**Kick-off: outdoor gas boiling ring**

Caterers, home brewers and campsite kitchens ask us for a way to boil big pots outdoors from a propane cylinder. Folding stoves are too weak for them. We want a cast iron gas boiling ring: a ring burner in a low pot stand, with its own tap, lit by hand and used attended.

**Use**
- Pots 20 to 45 cm across, up to 70 litres and 80 kg full.
- A full 45 cm pot, 45 cm tall, must not tip on ground sloping 5 degrees. Ground is often uneven.
- At least 6.5 kW (gross), using no more than 700 g of propane an hour, so that small cylinders keep up.
- Turns down to about a quarter for simmering. The user sets the primary air with one ordinary screwdriver.
- Left outside in rain through the season.

**Connections**
- Propane at 37 mbar from a standard regulator, through clipped hose of 8 mm bore. We sell neither.
- No leak from the tap at 150 mbar. A 50 N tug on the hose must not turn or loosen the connection.

**Limits**
- Assembled, without hose: 450 mm wide, 650 mm long, 230 mm high. Two people lift full pots on and off.
- 8 kg at most.
- Temperature rise above the surroundings, at any setting: 35 K at the control, 30 K at the hose end.

**Business**
- 20,000 a year.
- Factory cost of 25 euros, assembled and unpacked.

We have our own sheet metal and welding shop, paint line, iron foundry and machine shop. Regular suppliers cover plastics moulding, bar turning, enamelling, forging, tube bending, die and investment casting, plating, springs and catalogue fittings.

---

**What the pots ask for**

Eighty kilograms is 785 N; I design for 900 N. On a 5 degree slope the weight of a tall pot moves about 40 mm sideways, and the pot may stand 20 mm off centre as well, so one leg of three can carry 900 × (1/3 + 2 × 60 / (3 × 227)), about 460 N. If a warped base also sits on only three fingertips, one long tip can see 900 × (1/3 + 2 × 60 / (3 × 78.5)), about 760 N.

Four feet resist tipping better, but rock on rough ground, so I take three. They reach about 227 mm from the axis, which puts the edge of the support triangle some 120 mm out. With the pot's centre of gravity near 430 mm up, it tips at about 15 degrees.

The pot sits on six fingers, three long and three short. The long tips stand at 78.5 mm radius, so a 20 cm pot overlaps them by about 21 mm. At the ring's lip a finger is 32 mm deep and tapers from 8 to 4 mm, a section modulus of about 890 mm³. Then 760 N × 57 mm gives 49 MPa, easy for 250-grade grey iron.

A solid ring, 21.5 wide and 33 deep, would weigh 4.8 kg. A channel open below, with 5 mm walls, weighs about 2.1 kg. The solid one would carry the product past 8 kg, so the channel wins.

**Legs cast apart from the ring**

Casting ring and legs together saves six bolts, but fills a deep mould with one casting. Separate legs lie flat, several to a mould. The cost target decides for bolted legs.

Each leg has a shoulder under the skirt's edge, which takes the weight, and a tongue behind the skirt. Two M6 bolts per leg go in from outside, through 7 mm of skirt into 10 mm threaded bosses, so nobody has to hold a nut inside the channel. They sit 13 mm above the edge: 460 N × 68 mm is 31 N m, and over 13 mm and two bolts that is 1.2 kN each, against about 5 kN of preload. Nearly 10 mm of iron stays below their holes. With the bolts 5 mm lower it would be under 5 mm, too little where they keep a boiling pot standing.

The hollow leg is about 16.5 mm deep over most of its height, a section of roughly 550 mm³ modulus, so the same moment gives some 57 MPa. That is a factor of 250 / 57 = 4.4, and brittle iron under a boiling pot wants at least 4. A leg 4 mm shallower would have about 360 mm³, and a factor of only 2.9.

The tongue is still too thin. It is 52 mm wide and 6.5 mm thick, which gives 52 × 6.5² / 6 = 366 mm³ at the skirt's edge. If it carries the whole moment, as reckoned for the bolts, that is 86 MPa and a factor of 2.9. At 8 mm it would have 555 mm³ and a factor of 4.4, so it must be cast that thick.

**Enough gas, and the air to burn it**

At 37 mbar propane leaves a jet at √(2 × 3700 / 1.87) = 63 m/s. A 1.4 mm jet with a discharge coefficient of 0.85 passes 0.154 g/s: 554 g/h, or 7.7 kW gross. At 1.25 mm it would miss the heat target; at 1.6 mm it would use more than 700 g/h.

The head is a hollow ring, so air also rises through its 88 mm centre. A two-part head, a drilled cover on a trough, needs no core, but its joint can leak burning gas under the pot. I choose one casting round a shell core. Nineteen ribs of seven 2.7 mm ports give 761 mm². The ribs are curved and raked: seven ports in a radial row would stand 3.8 mm apart, and the rake makes that nearly 6 mm. With half its air premixed, the mixture leaves at about 1.4 m/s, well above propane's flame speed of roughly 0.4 m/s.

The throat is 22 mm, half the port area. Behind it the tube widens for 233 mm at under 1 degree a side, which mixes the gas and recovers pressure. The jet stands 50 mm ahead of the throat. Two windows in the air chamber open about 1,300 mm².

A shutter disc on the end wall would be the simplest air control, but the valve's lock nut is there, and setting the air would disturb the valve. I use a sheet steel sleeve round the chamber, clamped by one cross-recess screw driven from above.

**Hanging a hot burner**

The pot face is at 204 mm and the port tops are at 152, which leaves 52 mm for flame and 110 mm of air below the head. Two hangers, cast on the stand, hold the burner by a lug behind the head and another beside the tube. The tube runs out midway between two legs and under the skirt. The front hanger stands 14.5 degrees to one side of the tube to clear it.

The valve sits 367 mm from the axis, over 140 mm outside the widest pot. That distance keeps hose and hand out of the heat rising round the pot.

**The tap**

A bought valve needs a separate hose tail, and so one more gas joint. I make the body as a brass tee with the barb on it. A needle with a 20 degree cone (half angle) closes on a 3.5 mm seat. After one turn the gap is about 2.6 mm² against the jet's 1.5, so control is concentrated in the first turn. An O-ring seals the stem, and a gland nut stops the needle after 2.5 mm. The M10 × 1 nose screws into the end wall, and a lock nut fixes the barb's direction.

**Making it**

Stand, legs and burner are sand cast in grey iron and painted heat-resistant black, with threads and bolted faces left bare. Draft is built into the main drawn faces. The stand then needs only drilling, and the legs drilling and tapping. The burner's core is held at the air windows and through two holes behind the head, which M16 plugs close. Its ports and lug holes are drilled, its valve seat is spot-faced, and its three threads are tapped.

The sleeve is stamped from 0.8 mm strip and zinc-plated. The valve body is hot forged and turned, needle, lock nut and gland nut are turned from bar, and the knob is die-cast zinc. Injector, O-ring, plugs, bolts, washers, nuts and screws are bought in standard sizes.

**Putting it together**

Needle and O-ring go into the valve body, then gland nut, knob, lock nut and injector, and each valve is leak-tested. The burner gets its plugs, sleeve and valve. The legs are bolted to the stand with thread locker, and the burner goes up from below and is bolted under both hangers. A test firing sets the sleeve.

**Check against the brief**

- Pots of 20 to 45 cm: met; the smallest overlaps the long fingers by 21 mm.
- 80 kg: to be tested. Fingers, bolts and the hollow of the legs hold by calculation, the legs' tongues only when thicker; the ring between the legs has still to be worked out before release.
- 5 degree slope: met, about 15 for a centred pot. Uneven ground: met, with three feet.
- 6.5 kW and 700 g/h: met by calculation, 7.7 kW and 554 g/h.
- Simmering at a quarter: to be tested. The ports then run at about 0.35 m/s, below the flame speed of 0.4, so flashback is the risk. If less air at the sleeve doesn't cure it, the ports must be made smaller.
- Air set with one screwdriver: met.
- Rain: to be tested; paint, zinc and brass serve it, and the two core plugs are stainless, because blackened steel would rust.
- 8 mm hose at 37 mbar: met, with a barb 9.5 mm over its ridges.
- 150 mbar: to be tested on every valve.
- 50 N tug: to be tested. It puts 1.2 N m on the nose thread, held by lock nut and thread locker.
- Size: met, about 401 × 646 × 204 mm with the knob fully out.
- 8 kg: met, 7.1 kg.
- Temperature rise: not shown at the control, where the upper estimate below is within a tenth of the 35 K limit; missed at the hose end. With a tube 60 mm shorter I would expect 26 K at the knob and 31 K at the hose end on full flame; at worst on low, 36 K and 43 K. From the iron's conductivity and section, its heat loss and its girth, the tube sheds heat over a length of √(48 × 0.00037 / (12 × 0.1)) = 0.12 m. So the 60 mm leave at most 1 / cosh 0.5 = 89% of the rise: 32 K and 38 K. The air chamber and valve shed heat too, and 70% is likelier, but even that puts the hose end right at its 30 K. The length is used up, and an all-metal valve and knob stand up to heat and knocks but have no heat break. One that stays gas-tight and takes the tug on the hose has to be worked out before release, and thermocouples must then confirm both rises.
- 25 euros: not costed. Flat-lying legs, tapped bosses and the barb in one with the valve serve it; 133 drilled ports work against it. Castings, machining and bought parts must be priced before release.
- 20,000 a year: not shown. The processes suit it, but foundry and machine shop capacity has to be worked out, with 2.66 million ports a year to drill.

Other weak spots: there is no flame failure device, so a blown-out flame leaves gas flowing until someone shuts the tap. The ring is used outdoors and attended, but the hazard stays open: the tap needs such a device, unless the buyer agrees to go without, and that answer isn't in yet. The burner's lugs have plain round holes, so the burner's growth when hot must fit within the bolt clearance. At 350 °C it is up to 284 × 0.000011 × 330 = 1.0 mm between the bolts, against 1.2 mm if all the holes start centred. Drilling errors can use up the difference, so one lug must get a slot.

The model that follows has no heat break at the valve, and its legs still have the 6.5 mm tongues. I hold its release for the thicker tongues and the heat break, and for the other points left open above.

design.py (build123d, millimetres) builds the pieces and their assembly, and ends with product, the parts list, where each made piece names the folder of its shop programs. Its other words: bodies: what moves as one, the first standing still; joins: how the copies of a body hold; joints: a tree, each at 0 in the pose drawn; holds_by: the pair that keeps a setting, or hand, or load; flexible: thin and springy; stops: copies that meet at the end of a range; order: each copy with the way it comes from, and how far; show: about six seconds of the product at work; gas: the working gas of a hot-air engine; carries: the load of its use; yearly: how many are made in a year; spec: the ratings, loads, sizes and flows of such a product; turn: leaves its place by turning.

FILE: design.py
"""Cast iron gas boiling ring, 8 kW, on three claw feet."""
from functools import cache
from math import cos, pi, radians, sin, tan

from build123d import *


DRAFT = 2
M6, M6_PITCH, M6_CLEAR, M6_WASHER, M6_NUT = 6, 1, 6.6, 1.6, 5.2
M5, M5_PITCH, M5_CLEAR = 5, 0.8, 5.5

# Stand
POT_Z, RING_Z, LIP_Z, SKIRT_Z = 204, 190, 172, 157
RING_R, RING_IN_R, LIP_R, SKIRT_LEAN = 160.5, 139, 135.5, 4
RING_WALL = 5  # the ring is a channel, open below
LEG_PAD, LEG_PAD_ANGLE = 7, 28  # the skirt is thicker where a leg is bolted to it
FINGER_TIPS = {0: 78.5, 60: 103.5}  # angle of the first of three fingers: radius of their tips
FINGER_END_R, FINGER_TIP_Z, FINGER_RAKE, FINGER_TOP, FINGER_ROOT = 147, 186, 4.5, 4, 8
AXIS_Z, LUG, HANGER, HANGER_RIB = 128, 7, 5, 4
HANGER_Z = AXIS_Z + LUG / 2
FOOT_Z = HANGER_Z + HANGER
REAR_ANGLE, REAR_BOLT_R, REAR_KNEE_R, REAR_RIB_Y = 90, 106, 116, 16
REAR_PLAN = [(95, 26), (112, 31), (145, 57)]  # radius, half width
FRONT_ANGLE, FRONT_BOLT_R, FRONT_TOE_R, FRONT_WIDTH, FRONT_RIB_Y = -75.5, 180, 198, 28, 10.8

# Leg, drawn along +x from the stand's axis
LEG_ANGLES = (-30, -150, 90)
LEG_BOLT_Z, LEG_BOLT_ANGLE, TOES, LEG_SIDE_LEAN = 170, 5.7, 5, 2.5
LEG_WALL = 4.5  # the back is hollow
TONGUE, TONGUE_WIDTH, TONGUE_Z, TONGUE_BACK = 6.5, 52, 178, 139
LEG_LEAN = 15  # the tongue's top slopes the way the leg leaves its mould
LEG_THREAD, LEG_BOSS_D = 10, 14  # the bolts screw into two bosses of the tongue
LEG_ROWS = [  # height, back, crown, half width, fall from the crown to the sides, depth between the toes
    (SKIRT_Z, 148.5, 163, 31, 3, 0),
    (144, 147.5, 163.5, 29.5, 3, 0),
    (128, 148.5, 165, 27, 2.5, 0),
    (110, 151, 167.5, 24, 2.5, 0),
    (90, 155.5, 172, 20.5, 2, 0),
    (70, 161, 178, 17.5, 2, 0),
    (50, 169, 187.5, 16.5, 3, 0),
    (36, 177.5, 198, 18, 6, 0),
    (24, 185, 212, 21.5, 12, 1.5),
    (14, 191, 224, 25, 18, 3.5),
    (6, 195, 229, 26, 20, 5),
    (0, 197, 227.5, 25.5, 19, 4.5),
    (-6, 199, 221, 23, 14, 2.5),
]

# Burner, drawn about the middle of its head
HEAD_R, HEAD_IN_R, HEAD_HALF, HEAD_LEAN = 82.5, 44, 18, 0.8
RIBS, RIB_WIDTH, RIB_HEIGHT, PORTS, PORT_D = 19, 7.5, 6, 7, 2.7
RIB_PATH = [(51.5, 9), (63.5, -3.5), (74.5, -15.5)]  # radius and angle of the first, middle and last port
TUBE_END, CHAMBER_Y, NECK_Y, TUBE_ROOT_Y = -367.5, -310, -301, -76
CHAMBER_R, NECK_R, TUBE_ROOT_R = 19.5, 15.5, 17.5
SHOULDER_ROWS = [(-125, 16, 16, 15), (TUBE_ROOT_Y, 18.5, 17.8, 9)]  # y, half width, half height, corner
GUIDES, GUIDE_Y, GUIDE_WIDTH, GUIDE_FLARE = 4, -214, 5.5, 6
VALVE_SEAT_R = 8  # the middle of the tube's drafted end is spot-faced
SLEEVE_LEAD = 2.5  # the tube's end tapers, and opens the sleeve as it is pushed on
SIDE_LUG_X, SIDE_LUG_Y, SIDE_LUG_WIDTH, SIDE_LUG_FLARE = 60.5, -172.5, 33, 25
TAIL_LUG_Y, TAIL_LUG_LENGTH, TAIL_LUG_WIDTH = 117, 54, 44
WALL, END_WALL, THROAT_D, MOUTH_D, PORT_FLOOR = 4, 10, 22, 27, 10
WINDOW_Y, WINDOW_LENGTH, WINDOW_TOP, WINDOW_BRIDGE = -342, 27, 5, 7  # two air windows run down from the sides to a bridge below
PLUG_ANGLES, PLUG_R = (60, 120), 86.5  # two core prints pass through the back of the head, on the parting line
PLUG_D, PLUG_PITCH, PLUG_HEIGHT = 16, 1.5, 8  # M16 x 1.5 plugs close them

# Air sleeve
SLEEVE_Y, SLEEVE_LENGTH, SHEET, SLEEVE_FLAT = -312, 52.5, 0.8, 1
SLEEVE_OPENING = 12  # degrees; the gap between the flanges takes up a casting that is 1 under size
SLEEVE_SPRING = 6  # degrees; it is rolled so much tighter than it sits, and grips by itself
INLET, INLET_ANGLE, INLET_CORNER = (26.5, 47.5), 130, 2  # the air inlet in its underside
FLANGE_X, FLANGE_CORNER, CLAMP_X = 33.5, 3, 27
FLANGE_COLLAR = 1.2  # the lower flange has a drawn collar, tapped for the screw
FLANGE_TOP = (CHAMBER_R + 2 * SHEET) * sin(radians(SLEEVE_OPENING)) - SLEEVE_FLAT * cos(radians(SLEEVE_OPENING)) - SHEET
SLEEVE_TRAVEL = (-12.8, 123)  # from the barb to the side lug

# Valve: z runs from the burner's end face toward the knob
BARREL_D, BARREL_Z, BODY_END = 10, 5.3, 30
BARB_Z, BARB_LENGTH, BARB_D, BARB_ROOT_D, BARB_TIP_D = 14, 23.5, 9.5, 8, 8.4  # for LPG hose of 8 mm bore
BARB_RIDGES, BARB_PITCH, BARB_LAND, BARB_BLEND = (10, 14, 18), 4, 0.6, 0.8
BARB_BORE = 4
NOSE_D, NOSE_PITCH, NOSE_END, RELIEF_Z, RELIEF_DEPTH = 10, 1, -10, 3.8, 0.7  # M10 x 1 gas fitting thread
JET_D, JET_LAND, JET_BORE = 1.4, 2, 3  # 8 kW on propane at 37 mbar
INJECTOR_D, INJECTOR_PITCH, INJECTOR_SHANK, INJECTOR_AF, INJECTOR_HEAD = 6, 0.75, 5, 7, 4  # M6 x 0.75, the usual LPG injector
INJECTOR_THREAD, INJECTOR_PILOT = 6.5, 8  # its hole in the nose
SEAT_D, SEAT_Z, SEAT_LENGTH, PASSAGE_D = 3.5, 10.5, 3, 3.3  # the seat is reamed
GALLERY_D, GALLERY = 6.4, (11.5, 16.2)  # the barb feeds a ring of gas round the needle
SPINDLE_D, SPINDLE_PITCH, SPINDLE_BORE = 6, 0.75, 5.25  # M6 x 0.75
SEAL_D, CORD, SEAL_EDGE, SEAL_LEAD = 4.5, 1.2, 0.15, 0.5  # the O-ring; its groove's edges are broken, and a cone leads it on
BOX_D, BOX_Z, PLAY = 6.4, 22.2, 0.1  # the bore in which it runs, squeezed by a fifth
BOX_MOUTH_D, BOX_LEAD = 7, 0.8  # lead-in for the O-ring
GLAND_PITCH = 0.75  # M10 x 0.75
GLAND_Z, GLAND_AF, GLAND_CAP, LOCK_AF, LOCK_HEIGHT = 22.5, 12, 1.5, 12, 3
STEM_D, STEM_END = 5, 43.3
STEM_FLATS, FLATS_Z, COLLAR, SHANK_D, TIP_D, CONE_ANGLE = 4, 35, (13.2, 22.3), 4.4, 2.8, 20
SEAL_LANDS = [(23.5, 24.5), (26.2, 27.5)]  # the O-ring lies between them; the outer one stops on the gland nut
SEAL_Z = (SEAL_LANDS[0][1] + SEAL_LANDS[1][0]) / 2
TIP_Z = SEAT_Z - (SEAT_D - TIP_D) / 2 / tan(radians(CONE_ANGLE))
CONE_Z = SEAT_Z + (SHANK_D - SEAT_D) / 2 / tan(radians(CONE_ANGLE))
KNOB_Z, KNOB_D, KNOB_WIDTH, KNOB_RIBS, KNOB_GROOVE, KNOB_TAPER = 35.5, 27.5, 10, 44, 0.5, 0.97
KNOB_WALL, HUB_D, HUB_FLOOR = 1.6, 8.5, 1.5
HUB_PLAY, HUB_DRAFT = 0.05, 0.5  # play at the socket's mouth; the screw draws its taper tight on the stem's square
KNOB_SCREW_D, KNOB_SCREW_BORE, KNOB_SCREW_CLEAR, KNOB_THREAD, KNOB_PILOT = 2, 1.6, 2.4, 5.5, 7  # M2

DRILL_POINT = 1 / tan(radians(59))
LOW = (Align.CENTER, Align.CENTER, Align.MIN)


def polar(radius, angle):
    return radius * cos(radians(angle)), radius * sin(radians(angle))


def skirt(z, under=0):
    """A point on the section of the outer skirt, or so far under its face."""
    return RING_R + (RING_Z - z) * tan(radians(SKIRT_LEAN)) - under, z


def leg_bolt_seats(angle):
    """Places square to the skirt, under the heads of one leg's two bolts."""
    radius, z = skirt(LEG_BOLT_Z)
    return [Rot(Z=angle + side * LEG_BOLT_ANGLE) * Pos(radius, 0, z) * Rot(Y=90 - SKIRT_LEAN) for side in (-1, 1)]


LUG_HOLES = [polar(FRONT_BOLT_R, FRONT_ANGLE), polar(REAR_BOLT_R, REAR_ANGLE)]
LEG_SEATS = [seat for angle in LEG_ANGLES for seat in leg_bolt_seats(angle)]
HANGER_SEATS = [Pos(*at, FOOT_Z) for at in LUG_HOLES]
NUT_SEATS = [seat * Pos(Z=-HANGER - LUG) * Rot(X=180) for seat in HANGER_SEATS]
PLUG_SEATS = [Rot(Z=angle) * Pos(X=PLUG_R) * Rot(Y=90) for angle in PLUG_ANGLES]
CLAMP = Pos(CLAMP_X, SLEEVE_Y - SLEEVE_LENGTH / 2, AXIS_Z)
VALVE = Pos(0, TUBE_END, AXIS_Z) * Rot(X=90)
BARB = Pos(Z=BARB_Z) * Rot(Y=90)


def turned(*points):
    """A solid of revolution about z, from (radius, z) points."""
    with BuildPart() as solid:
        with BuildSketch(Plane.XZ):
            Polygon(*points, align=None)
        revolve(axis=Axis.Z)
    return solid.part


def rod(diameter, start, end):
    return Pos(Z=start) * Cylinder(diameter / 2, end - start, align=LOW, mode=Mode.PRIVATE)


def drilled(diameter, mouth, floor):
    """A hole drilled down z, with the drill's point below its floor."""
    return turned((0, mouth), (diameter / 2, mouth), (diameter / 2, floor), (0, floor - diameter / 2 * DRILL_POINT))


def hexagon(across_flats, height):
    """A hexagon standing on z = 0, its corners turned off at 30 degrees."""
    flat = across_flats / 2
    run, rise = polar(1.5, 30)
    with BuildPart() as prism:
        with BuildSketch():
            RegularPolygon(flat, 6, major_radius=False)
        extrude(amount=height)
        add(turned((0, 0), (flat, 0), (flat + run, rise), (flat + run, height - rise), (flat, height), (0, height)), mode=Mode.INTERSECT)
    return prism.part


def finger(tip):
    with BuildPart() as blade:
        with BuildSketch(Plane.XZ):
            Polygon((tip, POT_Z), (tip - FINGER_RAKE, FINGER_TIP_Z), (LIP_R, LIP_Z), (LIP_R + 2, LIP_Z), (RING_IN_R + 1, RING_Z - 2),
                    (FINGER_END_R + FINGER_RAKE + 1, RING_Z - 2), (FINGER_END_R, POT_Z), align=None)
        extrude(amount=FINGER_ROOT, both=True)
        with BuildSketch(Plane.YZ):
            Polygon((-FINGER_ROOT / 2, LIP_Z), (FINGER_ROOT / 2, LIP_Z), (FINGER_TOP / 2, POT_Z), (-FINGER_TOP / 2, POT_Z), align=None)
        extrude(amount=RING_R, mode=Mode.INTERSECT)
        fillet([e for e in blade.edges() if e.bounding_box().max.Z > POT_Z - 1], 1.2)
    return blade.part


def gusset(*corners):
    """A round-backed rib in the XZ plane; its longest side is its back."""
    with BuildPart() as rib:
        with BuildSketch(Plane.XZ):
            Polygon(*corners, align=None)
        extrude(amount=HANGER_RIB / 2, both=True)
        fillet(rib.edges().sort_by(SortBy.LENGTH)[-2:], 1.5)
    return rib.part


def rear_outline():
    """The rear hanger's outline from above, with its draft."""
    with BuildPart() as prism:
        with BuildSketch(Plane.XY.offset(HANGER_Z)):
            Polygon(*[(x, -y) for x, y in REAR_PLAN], *REAR_PLAN[::-1], align=None)
        extrude(amount=RING_Z - HANGER_Z, taper=DRAFT)
    return prism.part


def rear_hanger():
    """Drawn along +x: a slice of a cone under the inner skirt, with a flat foot."""
    with BuildPart() as hanger:
        with BuildSketch(Plane.XZ) as section:
            Polygon((LIP_R, LIP_Z), (REAR_KNEE_R, FOOT_Z), (HEAD_R, FOOT_Z), (HEAD_R, HANGER_Z),
                    (REAR_KNEE_R + HANGER / 2, HANGER_Z), (LIP_R + RING_WALL, LIP_Z), align=None)
            fillet(section.vertices().filter_by(lambda v: HEAD_R + 1 < v.X < LIP_R - 1), 3)
        revolve(axis=Axis.Z)
        add(rear_outline(), mode=Mode.INTERSECT)
        rib = gusset((REAR_PLAN[0][0] + 1, FOOT_Z - 2), (REAR_KNEE_R + 1, FOOT_Z - 2), (REAR_KNEE_R + 9, FOOT_Z + 13.5))
        with Locations((0, -REAR_RIB_Y), (0, REAR_RIB_Y)):
            add(rib)
    return hanger.part


def front_hanger():
    """The outer skirt carried down to a flat foot, whose toe is square to the burner's tube."""
    turn, half = Rot(Z=FRONT_ANGLE), FRONT_WIDTH / 2
    skew = half / tan(radians(-FRONT_ANGLE))
    with BuildPart() as hanger:
        with BuildSketch(Plane.XZ) as section:
            Polygon(skirt(SKIRT_Z), skirt(SKIRT_Z, RING_WALL), skirt(HANGER_Z, RING_WALL - 0.5),
                    (FRONT_TOE_R + half, HANGER_Z), (FRONT_TOE_R + half, FOOT_Z), skirt(FOOT_Z, -0.5), align=None)
            fillet(section.vertices().sort_by_distance((*skirt(FOOT_Z), 0))[0], 3)
        revolve(axis=Axis.Z)
        with BuildSketch(turn * Pos(Z=HANGER_Z)) as plan:
            Polygon((LIP_R, -half), (FRONT_TOE_R - skew, -half), (FRONT_TOE_R + skew, half), (LIP_R, half), align=None)
            fillet(plan.vertices(), 2.5)
        extrude(amount=RING_Z - HANGER_Z, taper=DRAFT, mode=Mode.INTERSECT)
        for side in (-1, 1):
            toe = FRONT_TOE_R + side * skew - 2.5
            rib = gusset(skirt(SKIRT_Z + 1, 1.5), skirt(FOOT_Z - 2, 2), (toe, FOOT_Z - 2), (toe - 0.5, FOOT_Z + 1))
            add(turn * Pos(Y=side * FRONT_RIB_Y) * rib)
    return hanger.part


def stand_casting():
    ceiling = RING_Z - RING_WALL
    with BuildPart() as stand:
        with BuildSketch(Plane.XZ) as section:
            Polygon(skirt(SKIRT_Z), skirt(RING_Z), (RING_IN_R, RING_Z), (LIP_R, LIP_Z), (LIP_R + RING_WALL, LIP_Z),
                    (RING_IN_R + RING_WALL - 1, ceiling), skirt(ceiling, RING_WALL), skirt(SKIRT_Z, RING_WALL), align=None)
            fillet(section.vertices().group_by(Axis.Y)[-2], 3)
            fillet(section.vertices().group_by(Axis.Y)[-1], 1.2)
        revolve(axis=Axis.Z)
        for angle in LEG_ANGLES:
            with BuildSketch(Rot(Z=angle - LEG_PAD_ANGLE / 2) * Plane.XZ.location):
                Polygon(skirt(SKIRT_Z, 3), skirt(ceiling + 1, 3), skirt(ceiling + 1, LEG_PAD + 3), skirt(ceiling - 2, LEG_PAD), skirt(SKIRT_Z, LEG_PAD), align=None)
            revolve(axis=Axis.Z, revolution_arc=LEG_PAD_ANGLE)
        for start, tip in FINGER_TIPS.items():
            with PolarLocations(0, 3, start):
                add(finger(tip))
            fillet([e for e in stand.edges(Select.NEW) if e.bounding_box().max.Z > LIP_Z + 1], 2)
        add(rear_hanger(), rotation=(0, 0, REAR_ANGLE))
        add(front_hanger())
    return stand.part


def make_stand():
    with BuildPart() as stand:
        add(stand_casting())
        with Locations(*HANGER_SEATS, *LEG_SEATS):
            Cylinder(M6_CLEAR / 2, 3 * LEG_PAD, mode=Mode.SUBTRACT)
    return stand.part


@cache
def leg_body(wall=0):
    """The solid leg, run on below the floor; or, with a wall, the hollow of its back under the shoulder."""
    steps = [k / (2 * TOES) for k in range(-2 * TOES, 2 * TOES + 1)]
    with BuildPart() as body:
        for z, back, crown, half, fall, toe in LEG_ROWS:
            if wall:
                back, crown, half, fall, toe = back - 3, crown - wall - toe / 2 - fall / 8, half - wall, 0.9 * fall, 0
            front = []
            for across in steps:
                arch = fall * abs(across) ** 1.7 + 1.5 * across**10
                groove = toe * (1 - abs(cos(across * TOES * pi / 2)))
                spread = across * (5 - across**2) / 4  # the middle toe is the widest
                front.append((crown - arch - groove, spread * (half - LEG_SIDE_LEAN)))
            with BuildSketch(Plane.XY.offset(z)):
                with BuildLine():
                    Spline(front)
                    Polyline(front[-1], (back - 1, half), (back - 1, -half), front[0])
                make_face()
        loft()
        if wall:
            split(bisect_by=Plane.XY.offset(SKIRT_Z - TONGUE), keep=Keep.BOTTOM)
    return body.part


def leg_back():
    """All that lies behind the leg's two back edges."""
    with BuildPart() as behind:
        with BuildSketch(Plane.XZ):
            with BuildLine():
                edge = Spline([(back, z) for z, back, *_ in LEG_ROWS])
                Polyline(edge @ 1, (LIP_R, LEG_ROWS[-1][0]), (LIP_R, SKIRT_Z), edge @ 0)
            make_face()
        extrude(amount=TONGUE_WIDTH, both=True)
    return behind.part


def tongue_outline():
    with BuildPart() as prism:
        with BuildSketch(Pos(TONGUE_BACK, 0, TONGUE_Z) * Rot(Y=-LEG_LEAN) * Plane.YZ.location):
            RectangleRounded(TONGUE_WIDTH, TONGUE_WIDTH, 6, align=(Align.CENTER, Align.MAX))
        extrude(amount=4 * TONGUE, taper=DRAFT)
    return prism.part


def tongue():
    # The top of the leg lies against the inside of the skirt, bare iron on bare iron
    back, low, high = LEG_PAD + TONGUE, SKIRT_Z - TONGUE, RING_Z
    with BuildPart() as plate:
        add(turned(skirt(low, LEG_PAD), skirt(high, LEG_PAD), skirt(high, back), skirt(low, back)))
        add(tongue_outline(), mode=Mode.INTERSECT)
        with Locations(*[seat * Pos(Z=-LEG_PAD - LEG_THREAD) for seat in leg_bolt_seats(0)]):
            Cone(LEG_BOSS_D / 2, LEG_BOSS_D / 2 + 1, LEG_THREAD - TONGUE + 1, align=LOW)
        fillet(plate.edges(Select.NEW), 2)
    return plate.part


def leg_casting():
    with BuildPart() as leg:
        add(leg_body())
        add(leg_back(), mode=Mode.SUBTRACT)
        add(leg_body(LEG_WALL), mode=Mode.SUBTRACT)
        split(bisect_by=Plane.XY)
        add(tongue())
    return leg.part


def make_leg():
    with BuildPart() as leg:
        add(leg_casting())
        with Locations(*leg_bolt_seats(0)):
            Cylinder(M6 / 2, 3 * (LEG_PAD + LEG_THREAD), mode=Mode.SUBTRACT)
    return leg.part


def rib_line():
    return Edge.make_three_point_arc(*[polar(*port) for port in RIB_PATH])


def ports():
    """The ports of the first rib."""
    points = [rib_line() @ (k / (PORTS - 1)) for k in range(PORTS)]
    return [(p.X, p.Y) for p in points]


def port_rib():
    with BuildPart() as rib:
        with BuildSketch(Plane.XY.offset(HEAD_HALF)):
            SlotArc(rib_line(), RIB_WIDTH)
        extrude(amount=RIB_HEIGHT, taper=5)
        fillet(rib.edges().group_by(Axis.Z)[-1], 0.6)
    return rib.part


def head(wall=0):
    """The ring head, widest at the parting line; or, with a wall, its chamber."""
    inner, outer, half = HEAD_IN_R + wall, HEAD_R - wall, HEAD_HALF - wall
    lean = HEAD_LEAN * half / HEAD_HALF
    with BuildPart() as ring:
        with BuildSketch(Plane.XZ) as section:
            Polygon((inner, 0), (inner + lean, -half), (outer - lean, -half), (outer, 0), (outer - lean, half), (inner + lean, half), align=None)
            fillet(section.vertices().filter_by(lambda v: abs(v.Y) > 1), 2 if wall else 1)
        revolve(axis=Axis.Z)
    return ring.part


def side_lug():
    """A plate that flares into the tube."""
    with BuildPart() as lug:
        with BuildSketch():
            with Locations((0, SIDE_LUG_Y)):
                RectangleRounded(SIDE_LUG_X, SIDE_LUG_WIDTH, 4, align=(Align.MIN, Align.CENTER))
        extrude(amount=NECK_R, both=True, taper=3)
        with BuildSketch(Plane.XZ):
            with BuildLine():
                flare = TangentArc((SIDE_LUG_FLARE, LUG / 2), (NECK_R - 6, NECK_R - 3), tangent=(-1, 0))
                Polyline(flare @ 1, (NECK_R - 6, 0), (SIDE_LUG_X + 1, 0), (SIDE_LUG_X + 1, LUG / 2), flare @ 0)
            make_face()
            mirror(about=Plane.XZ)
        extrude(amount=-TUBE_END, mode=Mode.INTERSECT)
    return lug.part


def guide():
    """The upper one of the ribs on which the sleeve slides; it flares into the air chamber."""
    half, flare = GUIDE_WIDTH / 2, GUIDE_FLARE
    with BuildPart() as rib:
        with BuildSketch(Plane.XY.offset(CHAMBER_R + 0.5)) as plan:
            with Locations((0, GUIDE_Y)):
                Rectangle(GUIDE_WIDTH, GUIDE_Y - CHAMBER_Y, align=(Align.CENTER, Align.MAX))
            with Locations((0, CHAMBER_Y)):
                Rectangle(GUIDE_WIDTH + 2 * flare + 1, 2)
            fillet(plan.vertices().filter_by(lambda v: abs(v.X) < half + 1 and v.Y < NECK_Y), flare)
            fillet(plan.vertices().group_by(Axis.Y)[-1], 1.5)
        extrude(amount=-2 * WALL, taper=-8)
    return rib.part

def burner_outside():
    with BuildPart() as burner:
        with BuildSketch():  # air chamber and mixing tube
            Polygon((0, TUBE_END), (-VALVE_SEAT_R, TUBE_END), (1 - CHAMBER_R, TUBE_END + 0.4), (-CHAMBER_R - 1, TUBE_END + 2 * SLEEVE_LEAD),
                    (-CHAMBER_R - 1, CHAMBER_Y - 2), (-NECK_R, NECK_Y), (-TUBE_ROOT_R, TUBE_ROOT_Y), (0, TUBE_ROOT_Y), align=None)
        revolve(axis=Axis.Y)
        add([Rot(Y=k * 360 / GUIDES) * guide() for k in range(GUIDES)])
        Cylinder(CHAMBER_R, -3 * TUBE_END, rotation=(90, 0, 0), mode=Mode.INTERSECT)  # chamber and ribs are flush
        add(side_lug())
        fillet(burner.edges(Select.NEW), 3)
        for y, half, high, corner in SHOULDER_ROWS:  # the tube grows square-shouldered toward the head
            with BuildSketch(Plane.XZ.offset(-y)) as section:
                Polygon((half + 0.2, 0), (half, high), (-half, high), (-half - 0.2, 0), (-half, -high), (half, -high), align=None)
                fillet(section.vertices().filter_by(lambda v: abs(v.Y) > 1), corner)
        loft()
        add(head())
        with BuildSketch():  # tail lug
            with Locations((0, TAIL_LUG_Y)):
                RectangleRounded(TAIL_LUG_WIDTH, TAIL_LUG_LENGTH, 4, align=(Align.CENTER, Align.MAX))
        extrude(amount=LUG / 2, both=True, taper=3)
        fillet(burner.edges(Select.NEW), 3)
        boss = PLUG_D / 2 + WALL
        with Locations(*PLUG_SEATS):
            add(turned((0, 0), (PLUG_D / 2, 0), (boss, -0.5), (boss + 1, -PLUG_HEIGHT), (0, -PLUG_HEIGHT)))
        fillet(burner.edges(Select.NEW), 2)
        with PolarLocations(0, RIBS):
            add(port_rib())
    return burner.part

def burner_inside(reach):
    # Air chamber, throat, mixing tube and ring chamber, with windows that reach so far to each side
    floor, chamber, mouth = TUBE_END + END_WALL, CHAMBER_R - WALL, TUBE_ROOT_Y + 6
    with BuildPart() as room:
        for depth in (WINDOW_TOP, -CHAMBER_R - 1):
            with BuildSketch():
                with Locations((0, WINDOW_Y)), GridLocations(reach + WINDOW_BRIDGE / 2, 0, 2, 1):
                    RectangleRounded(reach - WINDOW_BRIDGE / 2, WINDOW_LENGTH, 3)
            extrude(amount=depth, taper=DRAFT)
        with BuildSketch() as bore:
            Polygon((0, floor), (chamber, floor + 1), (chamber, CHAMBER_Y - 3), (THROAT_D / 2, NECK_Y - 2), (MOUTH_D / 2, mouth), (0, mouth), align=None)
            fillet(bore.vertices().filter_by(lambda v: WINDOW_Y < v.Y < TUBE_ROOT_Y), 10)
        revolve(axis=Axis.Y)
        add(head(WALL))
    return room.part


def make_burner():
    with BuildPart() as burner:
        add(burner_outside())
        add(burner_inside(CHAMBER_R + 5), mode=Mode.SUBTRACT)
        with PolarLocations(0, RIBS), Locations(*[(x, y, PORT_FLOOR) for x, y in ports()]):
            Cylinder(PORT_D / 2, HEAD_HALF, align=LOW, mode=Mode.SUBTRACT)
        with Locations(*LUG_HOLES):
            Cylinder(M6_CLEAR / 2, 2 * LUG, mode=Mode.SUBTRACT)
        with Locations(*PLUG_SEATS):
            Cylinder(PLUG_D / 2, 3 * PLUG_HEIGHT, mode=Mode.SUBTRACT)
        with Locations(Plane.XZ.offset(-TUBE_END)):
            Cylinder(NOSE_D / 2, 3 * END_WALL, mode=Mode.SUBTRACT)
    return burner.part


def inlet():
    """The opening in the sleeve's underside."""
    with BuildPart() as sector:
        with BuildSketch(Plane.XZ.rotated((0, 0, -90 - INLET_ANGLE / 2))):
            with Locations((CHAMBER_R, sum(INLET) / 2)):
                Rectangle(4 * SHEET, INLET[1] - INLET[0])
        revolve(axis=Axis.Z, revolution_arc=INLET_ANGLE)
        fillet(sector.edges().sort_by(SortBy.LENGTH)[:4], INLET_CORNER)
    return sector.part


def make_air_sleeve():
    """A springy band along z; a screw draws its flanges together across their gap."""
    with BuildPart() as sleeve:
        with BuildSketch():
            with BuildLine():
                roll = CenterArc((0, 0), CHAMBER_R + SHEET / 2, 180, SLEEVE_OPENING - 180)
                flat = PolarLine(roll @ 1, SLEEVE_FLAT, SLEEVE_OPENING - 90)
                bend = JernArc(flat @ 1, flat % 1, 1.5 * SHEET, 90 - SLEEVE_OPENING)
                Line(bend @ 1, (FLANGE_X, (bend @ 1).Y))
            trace(line_width=SHEET)
            mirror(about=Plane.XZ)
        extrude(amount=SLEEVE_LENGTH)
        fillet(sleeve.edges().filter_by(Axis.Y).group_by(Axis.X)[-1], FLANGE_CORNER)
        add(inlet(), mode=Mode.SUBTRACT)
        with Locations(Pos(CLAMP_X, 0, SLEEVE_LENGTH / 2) * Rot(X=90)):
            with Locations((0, 0, FLANGE_TOP)):
                Cylinder((M5 + SHEET) / 2, FLANGE_COLLAR, align=LOW)
            with Locations((0, 0, -FLANGE_TOP)):
                Cylinder(M5_CLEAR / 2, FLANGE_TOP, align=LOW, mode=Mode.SUBTRACT)
            Hole(M5 / 2)
    return sleeve.part


def barb():
    """Drawn along z from the barrel's axis: three ridges with coves between them, and a tapered end."""
    root, crest, tip, land = BARB_ROOT_D / 2, BARB_D / 2, BARB_TIP_D / 2, BARB_LAND / 2
    first, *_, last = BARB_RIDGES
    with BuildPart() as spigot:
        with BuildSketch(Plane.XZ):
            with BuildLine():
                end = Polyline((crest, last - land), (crest, last + 1), (tip, BARB_LENGTH - 0.5), (tip - 0.5, BARB_LENGTH),
                               (0, BARB_LENGTH), (0, 0), (root, 0), (root, first - BARB_PITCH / 2))
                TangentArc(end @ 1, (crest, first - land), tangent=(0, 1))
                for z in BARB_RIDGES[:-1]:
                    Line((crest, z - land), (crest, z + land))
                    ThreePointArc((crest, z + land), (root, z + BARB_PITCH / 2), (crest, z + BARB_PITCH - land))
            make_face()
        revolve(axis=Axis.Z)
    return spigot.part


def make_valve_body():
    nose, relief, barrel = NOSE_D / 2, NOSE_D / 2 - RELIEF_DEPTH, BARREL_D / 2
    with BuildPart() as body:
        add(turned((0, NOSE_END), (relief, NOSE_END), (nose, NOSE_END + RELIEF_DEPTH), (nose, RELIEF_Z - RELIEF_DEPTH), (relief, RELIEF_Z),
                   (relief, BARREL_Z), (barrel - 0.4, BARREL_Z), (barrel, BARREL_Z + 0.4), (barrel, BODY_END - 0.5), (barrel - 0.5, BODY_END), (0, BODY_END)))
        add(BARB * barb())
        fillet(body.edges(Select.NEW).filter_by(GeomType.BSPLINE), BARB_BLEND)
        add(drilled(SPINDLE_BORE, BODY_END, SEAT_Z + (SPINDLE_BORE - SEAT_D) / 2 * DRILL_POINT), mode=Mode.SUBTRACT)
        add(Pos(Z=NOSE_END) * Rot(X=180) * drilled(INJECTOR_D - INJECTOR_PITCH, 0, -INJECTOR_PILOT), mode=Mode.SUBTRACT)
        add(rod(INJECTOR_D, NOSE_END, NOSE_END + INJECTOR_THREAD), mode=Mode.SUBTRACT)
        for diameter, z in ((PASSAGE_D, NOSE_END), (SEAT_D, SEAT_Z - SEAT_LENGTH), (SPINDLE_D, GALLERY[0]), (BOX_D, BOX_Z)):
            add(rod(diameter, z, BODY_END), mode=Mode.SUBTRACT)
        add(rod(GALLERY_D, *GALLERY), mode=Mode.SUBTRACT)
        with Locations((0, 0, BODY_END - BOX_LEAD)):
            Cone(BOX_D / 2, BOX_MOUTH_D / 2, BOX_LEAD, align=LOW, mode=Mode.SUBTRACT)
        add(BARB * drilled(BARB_BORE, BARB_LENGTH, 1), mode=Mode.SUBTRACT)
    return body.part


def make_needle():
    stem, collar, shank, land, groove = STEM_D / 2, SPINDLE_D / 2, SHANK_D / 2, (BOX_D - PLAY) / 2, SEAL_D / 2
    (front, inner), (outer, back) = SEAL_LANDS
    with BuildPart() as needle:
        add(turned((0, TIP_Z), (TIP_D / 2, TIP_Z), (shank, CONE_Z), (shank, COLLAR[0]), (collar - 0.5, COLLAR[0]), (collar, COLLAR[0] + 0.5),
                   (collar, COLLAR[1]), (stem, COLLAR[1]), (stem, front), (land, front),
                   (land, inner - SEAL_EDGE), (land - SEAL_EDGE, inner), (groove, inner), (groove, outer), (land - SEAL_EDGE, outer), (land, outer + SEAL_EDGE),
                   (land, back - SEAL_LEAD), (land - SEAL_LEAD * tan(radians(30)), back), (stem, back), (stem, STEM_END - 0.3), (stem - 0.3, STEM_END), (0, STEM_END)))
        with Locations((0, 0, FLATS_Z)), PolarLocations(STEM_FLATS / 2 + 1, 4):
            Box(2, STEM_D, STEM_END - FLATS_Z, align=LOW, mode=Mode.SUBTRACT)
        add(drilled(KNOB_SCREW_BORE, STEM_END, STEM_END - KNOB_PILOT), mode=Mode.SUBTRACT)
        add(rod(KNOB_SCREW_D, STEM_END - KNOB_THREAD, STEM_END), mode=Mode.SUBTRACT)
    return needle.part


def make_lock_nut():
    """Jams the valve's nose in the burner, with the barb pointing the chosen way."""
    with BuildPart() as nut:
        add(hexagon(LOCK_AF, LOCK_HEIGHT))
        Hole(NOSE_D / 2)
    return nut.part


def make_gland_nut():
    """Tightens on the body's end, and keeps the needle from screwing out."""
    depth = BODY_END - GLAND_Z
    with BuildPart() as nut:
        add(hexagon(GLAND_AF, depth + GLAND_CAP))
        Cylinder(BARREL_D / 2, depth, align=LOW, mode=Mode.SUBTRACT)
        Hole((STEM_D + PLAY) / 2)
    return nut.part


def make_knob():
    """A ribbed cup that opens away from the valve; its hub has a socket for the stem's square."""
    socket, root, step = STEM_END - KNOB_Z, KNOB_D / 2 - KNOB_GROOVE, 360 / KNOB_RIBS
    rim = root * KNOB_TAPER - KNOB_WALL
    with BuildPart() as knob:
        for z, size in ((0, 1), (KNOB_WIDTH, KNOB_TAPER)):
            with BuildSketch(Plane.XY.offset(z)):
                with BuildLine():
                    for k in range(KNOB_RIBS):
                        ThreePointArc(polar(size * root, k * step), polar(size * KNOB_D / 2, (k + 0.5) * step), polar(size * root, (k + 1) * step))
                make_face()
        loft()
        with BuildSketch(Plane.XZ) as cup:
            Polygon((HUB_D / 2 + 0.3, KNOB_WALL), (rim - 0.3, KNOB_WALL), (rim, KNOB_WIDTH), (0, KNOB_WIDTH),
                    (0, socket + HUB_FLOOR), (HUB_D / 2, socket + HUB_FLOOR), align=None)
            fillet(cup.vertices().group_by(Axis.Y)[0], 1)
        revolve(axis=Axis.Z, mode=Mode.SUBTRACT)
        with BuildSketch():
            RectangleRounded(STEM_FLATS + 2 * HUB_PLAY, STEM_FLATS + 2 * HUB_PLAY, 0.5)
        extrude(amount=socket, taper=HUB_DRAFT, mode=Mode.SUBTRACT)
        with Locations((0, 0, socket)):
            Cone(KNOB_SCREW_CLEAR / 2 + 0.1, KNOB_SCREW_CLEAR / 2, HUB_FLOOR, align=LOW, mode=Mode.SUBTRACT)
    return knob.part


def make_bolt(length):
    """ISO 4017 M6."""
    with BuildPart() as bolt:
        add(hexagon(10, 4))
        add(rod(M6, -length, 0))
        chamfer(bolt.edges().sort_by(Axis.Z)[0], 0.6)
    return bolt.part


def make_nut():
    # ISO 4032 M6
    with BuildPart() as nut:
        add(hexagon(10, M6_NUT))
        Hole(M6 / 2)
    return nut.part


def make_washer():
    # ISO 7089 M6
    with BuildPart() as washer:
        Cylinder(6, M6_WASHER, align=LOW)
        Hole(3.2)
    return washer.part


def make_pan_screw(diameter, length, head_d, height):
    """ISO 7045, with a cross recess."""
    with BuildPart() as screw:
        Cylinder(head_d / 2, height, align=LOW)
        fillet(screw.edges().sort_by(Axis.Z)[-1], 0.55 * height)
        with Locations((0, 0, -length)):
            Cylinder(diameter / 2, length, align=LOW)
        for plane in (Plane.XZ, Plane.YZ):
            with BuildSketch(plane):
                Polygon((-head_d / 4, height), (0, height / 4), (head_d / 4, height), align=None)
            extrude(amount=head_d / 20, both=True, mode=Mode.SUBTRACT)
    return screw.part


def make_stem_seal():
    # Nitrile O-ring
    with BuildPart() as ring:
        Torus((SEAL_D + CORD) / 2, CORD / 2)
    return ring.part


def make_injector():
    # Screws into the valve's nose and seals on its end
    with BuildPart() as injector:
        add(hexagon(INJECTOR_AF, INJECTOR_HEAD))
        add(rod(INJECTOR_D, -INJECTOR_SHANK, 0))
        add(Rot(X=180) * drilled(JET_BORE, INJECTOR_SHANK, JET_LAND - INJECTOR_HEAD + 0.5), mode=Mode.SUBTRACT)
        Hole(JET_D / 2)
    return injector.part


def make_core_plug():
    # DIN 906 screw plug
    # Its thread tapers 1 in 16, and so locks and seals; drawn straight
    with BuildPart() as plug:
        add(rod(PLUG_D, -PLUG_HEIGHT, 0))
        chamfer(plug.edges().sort_by(Axis.Z)[0], 1)
        with BuildSketch():
            RegularPolygon(4, 6, major_radius=False)
        extrude(amount=-4, mode=Mode.SUBTRACT)
    return plug.part


if __name__ == "__main__":
    leg, plug, leg_bolt, burner_bolt, nut, washer = make_leg(), make_core_plug(), make_bolt(20), make_bolt(25), make_nut(), make_washer()
    assembly = Compound(children=[
        Location() * make_stand(),  # Stand-1
        *[Rot(Z=angle) * leg for angle in LEG_ANGLES],  # Leg
        Pos(Z=AXIS_Z) * make_burner(),  # Burner-1
        *[Pos(Z=AXIS_Z) * seat * plug for seat in PLUG_SEATS],  # Core plug
        *[seat * leg_bolt for seat in LEG_SEATS],  # Bolt
        *[seat * burner_bolt for seat in HANGER_SEATS],  # Burner bolt
        *[seat * washer for seat in NUT_SEATS],  # Washer
        *[seat * Pos(Z=M6_WASHER) * nut for seat in NUT_SEATS],  # Nut
        Pos(0, SLEEVE_Y, AXIS_Z) * Rot(X=90) * make_air_sleeve(),  # Air sleeve-1
        CLAMP * Pos(Z=FLANGE_TOP) * make_pan_screw(M5, 12, 9.5, 3.7),  # Sleeve screw-1
        VALVE * make_valve_body(),  # Valve body-1
        VALVE * Pos(Z=NOSE_END) * Rot(X=180) * make_injector(),  # Injector-1
        VALVE * Rot(Z=-10) * make_lock_nut(),  # Lock nut-1
        VALVE * make_needle(),  # Needle-1
        VALVE * Pos(Z=SEAL_Z) * make_stem_seal(),  # Stem seal-1
        VALVE * Pos(Z=GLAND_Z) * Rot(Z=15) * make_gland_nut(),  # Gland nut-1
        VALVE * Pos(Z=KNOB_Z) * make_knob(),  # Knob-1
        VALVE * Pos(Z=STEM_END + HUB_FLOOR) * make_pan_screw(KNOB_SCREW_D, 6, 4, 1.6),  # Knob screw-1
    ])


def thread(male, diameter, pitch, start, end):
    return {"male": male, "d": diameter, "pitch": pitch, "from": [0, 0, start], "to": [0, 0, end]}


def tapped(seat, diameter, pitch, start, end):
    """An inside thread, from start to end under a seat."""
    start, end = (list((seat * Pos(Z=-depth)).position) for depth in (start, end))
    return {"male": False, "d": diameter, "pitch": pitch, "from": start, "to": end}


def screwed(name, seats):
    return [{"put": [f"{name}-{n}"], "from": list(Plane(seat).z_dir), "travel": 30} for n, seat in enumerate(seats, 1)]


IRON = {"material": "cast iron", "finish": "black paint"}  # grey iron EN-GJL-250 under heat-resistant paint
BRASS = {"material": "brass C360", "finish": "brass"}
OUT, IN, UP, DOWN = [0, -1, 0], [0, 1, 0], [0, 0, 1], [0, 0, -1]
FULL_OPEN = 360 * (BODY_END - SEAL_LANDS[1][1]) / SPINDLE_PITCH

product = {
    "name": "Cast iron gas boiling ring",
    "yearly": 20000,
    "pieces": {
        "Stand": {"folder": "stand", **IRON},
        "Leg": {"folder": "leg", **IRON, "threads": [tapped(seat, M6, M6_PITCH, LEG_PAD, LEG_PAD + LEG_THREAD) for seat in leg_bolt_seats(0)]},
        "Burner": {"folder": "burner", **IRON, "threads": [
            tapped(Pos(Y=TUBE_END) * Rot(X=90), NOSE_D, NOSE_PITCH, 0, END_WALL), *[tapped(seat, PLUG_D, PLUG_PITCH, 0, PLUG_HEIGHT) for seat in PLUG_SEATS]]},
        "Air sleeve": {"folder": "air_sleeve", "material": "steel DC01", "finish": "zinc steel", "flexible": True, "threads": [
            tapped(Pos(CLAMP_X, 0, SLEEVE_LENGTH / 2) * Rot(X=-90), M5, M5_PITCH, FLANGE_TOP - SHEET, FLANGE_TOP + FLANGE_COLLAR)]},
        "Valve body": {"folder": "valve_body", "material": "brass CW617N", "finish": "brass", "threads": [
            thread(True, NOSE_D, NOSE_PITCH, NOSE_END, LOCK_HEIGHT), thread(True, BARREL_D, GLAND_PITCH, GLAND_Z, BODY_END),
            thread(False, SPINDLE_D, SPINDLE_PITCH, GALLERY[1], BOX_Z), thread(False, INJECTOR_D, INJECTOR_PITCH, NOSE_END, NOSE_END + INJECTOR_THREAD)]},
        "Needle": {"folder": "needle", **BRASS, "threads": [thread(True, SPINDLE_D, SPINDLE_PITCH, *COLLAR)]},
        "Lock nut": {"folder": "lock_nut", **BRASS, "threads": [thread(False, NOSE_D, NOSE_PITCH, 0, LOCK_HEIGHT)]},
        "Gland nut": {"folder": "gland_nut", **BRASS, "threads": [thread(False, BARREL_D, GLAND_PITCH, 0, BODY_END - GLAND_Z)]},
        "Knob": {"folder": "knob", "material": "zinc", "finish": "brass"},
        "Stem seal": {"bought": "ORING 4.5x1.2", "material": "rubber NBR"},
        "Injector": {"bought": "LPG injector M6x0.75, jet 1.4", **BRASS, "grams": 2, "threads": [thread(True, INJECTOR_D, INJECTOR_PITCH, 0, -INJECTOR_SHANK)]},
        "Core plug": {"bought": "socket screw plug DIN 906 M16x1.5", "material": "stainless steel A4", "finish": "stainless steel", "grams": 11,
                      "threads": [thread(True, PLUG_D, PLUG_PITCH, 0, -PLUG_HEIGHT)]},
        "Bolt": {"bought": "ISO4017 M6x20", "finish": "zinc steel"},
        "Burner bolt": {"bought": "ISO4017 M6x25", "finish": "zinc steel"},
        "Washer": {"bought": "ISO7089 M6", "finish": "zinc steel"},
        "Nut": {"bought": "ISO4032 M6", "finish": "zinc steel"},
        "Sleeve screw": {"bought": "ISO7045 M5x12", "finish": "zinc steel"},
        "Knob screw": {"bought": "ISO7045 M2x6", "finish": "zinc steel"},
    },
    "bodies": {"frame": ["Stand-1"], "needle": ["Needle-1", "Stem seal-1", "Knob-1", "Knob screw-1"],
               "sleeve": ["Air sleeve-1", "Sleeve screw-1"]},
    "joins": [  # thread locker for 230 C, in the threads
        ["Valve body-1", "Burner-1", "glue"], ["Gland nut-1", "Valve body-1", "glue"], ["Knob screw-1", "Needle-1", "glue"],
        *[[f"Bolt-{k + 1}", f"Leg-{k // 2 + 1}", "glue"] for k in range(len(LEG_SEATS))],
    ],
    "joints": [
        {"name": "gas", "type": "screw", "on": "frame", "moves": "needle", "at": list(VALVE.position), "axis": OUT, "pitch": SPINDLE_PITCH,
         "range": [0, FULL_OPEN], "holds_by": ["Stem seal-1", "Valve body-1"]},
        # The sleeve's screw is slackened before the sleeve is moved, and nipped up after
        {"name": "air", "type": "turn-slide", "on": "frame", "moves": "sleeve", "at": [0, SLEEVE_Y, AXIS_Z], "axis": IN,
         "range": {"slide": SLEEVE_TRAVEL, "turn": [-180, 180]}, "holds_by": ["Air sleeve-1", "Burner-1"]},
    ],
    "stops": [  # with a hose on the barb, the sleeve's way out ends at the hose
        {"joint": "gas", "at": 0, "between": ["Needle-1", "Valve body-1"]},
        {"joint": "gas", "at": FULL_OPEN, "between": ["Needle-1", "Gland nut-1"]},
        {"joint": "air.slide", "at": SLEEVE_TRAVEL[0], "between": ["Air sleeve-1", "Valve body-1"]},
        {"joint": "air.slide", "at": SLEEVE_TRAVEL[1], "between": ["Air sleeve-1", "Burner-1"]},
    ],
    "order": [
        {"put": ["Stand-1"]},
        {"put": ["Leg-1", "Leg-2", "Leg-3"], "from": DOWN, "travel": 40},
        *screwed("Bolt", LEG_SEATS),
        {"group": "burner", "steps": [
            {"put": ["Burner-1"]},
            *screwed("Core plug", PLUG_SEATS),
            {"put": ["Air sleeve-1"], "from": OUT, "travel": 70},
            {"put": ["Sleeve screw-1"], "from": UP, "travel": 20},
            {"group": "valve", "steps": [
                {"put": ["Valve body-1"]},
                {"group": "needle", "steps": [{"put": ["Needle-1"]}, {"put": ["Stem seal-1"], "from": OUT, "travel": 25}]},
                *[{"put": [name], "from": OUT, "travel": 30} for name in ("@needle", "Gland nut-1", "Knob-1", "Knob screw-1")],
                *[{"put": [name], "from": IN, "travel": 25} for name in ("Lock nut-1", "Injector-1")],
            ]},
            {"put": ["@valve"], "from": OUT, "travel": 25},
        ]},
        {"put": ["@burner"], "from": DOWN, "travel": 60},
        *screwed("Burner bolt", HANGER_SEATS),
        *[{"put": [f"{name}-1", f"{name}-2"], "from": DOWN, "travel": 20} for name in ("Washer", "Nut")],
    ],
    "show": [
        {"move": {"gas": FULL_OPEN}, "seconds": 2},
        {"move": {"air.slide": 36}, "seconds": 1.2},
        {"move": {"air.slide": 0}, "seconds": 1},
        {"move": {"gas": 0}, "seconds": 2},
    ],
    "carries": [{"on": ["Stand-1"], "newtons": 900}],

    "spec": {
        "size": [400, None, POT_Z],
        "grams": 7100,
        "hot": {"Burner-1": 350},  # only the head is so hot; 285 down the tube, the valve reaches about 42 and the knob 38 on full flame
        "flows": [{"of": "propane", "bar": 0.037, "in": [BARB_LENGTH - 1, TUBE_END - BARB_Z, AXIS_Z], "out": [0, TUBE_END - NOSE_END + INJECTOR_HEAD - 1, AXIS_Z],
                   "open": {"gas": FULL_OPEN}, "shut": {"gas": 0}, "bore": JET_D}],
    },
}
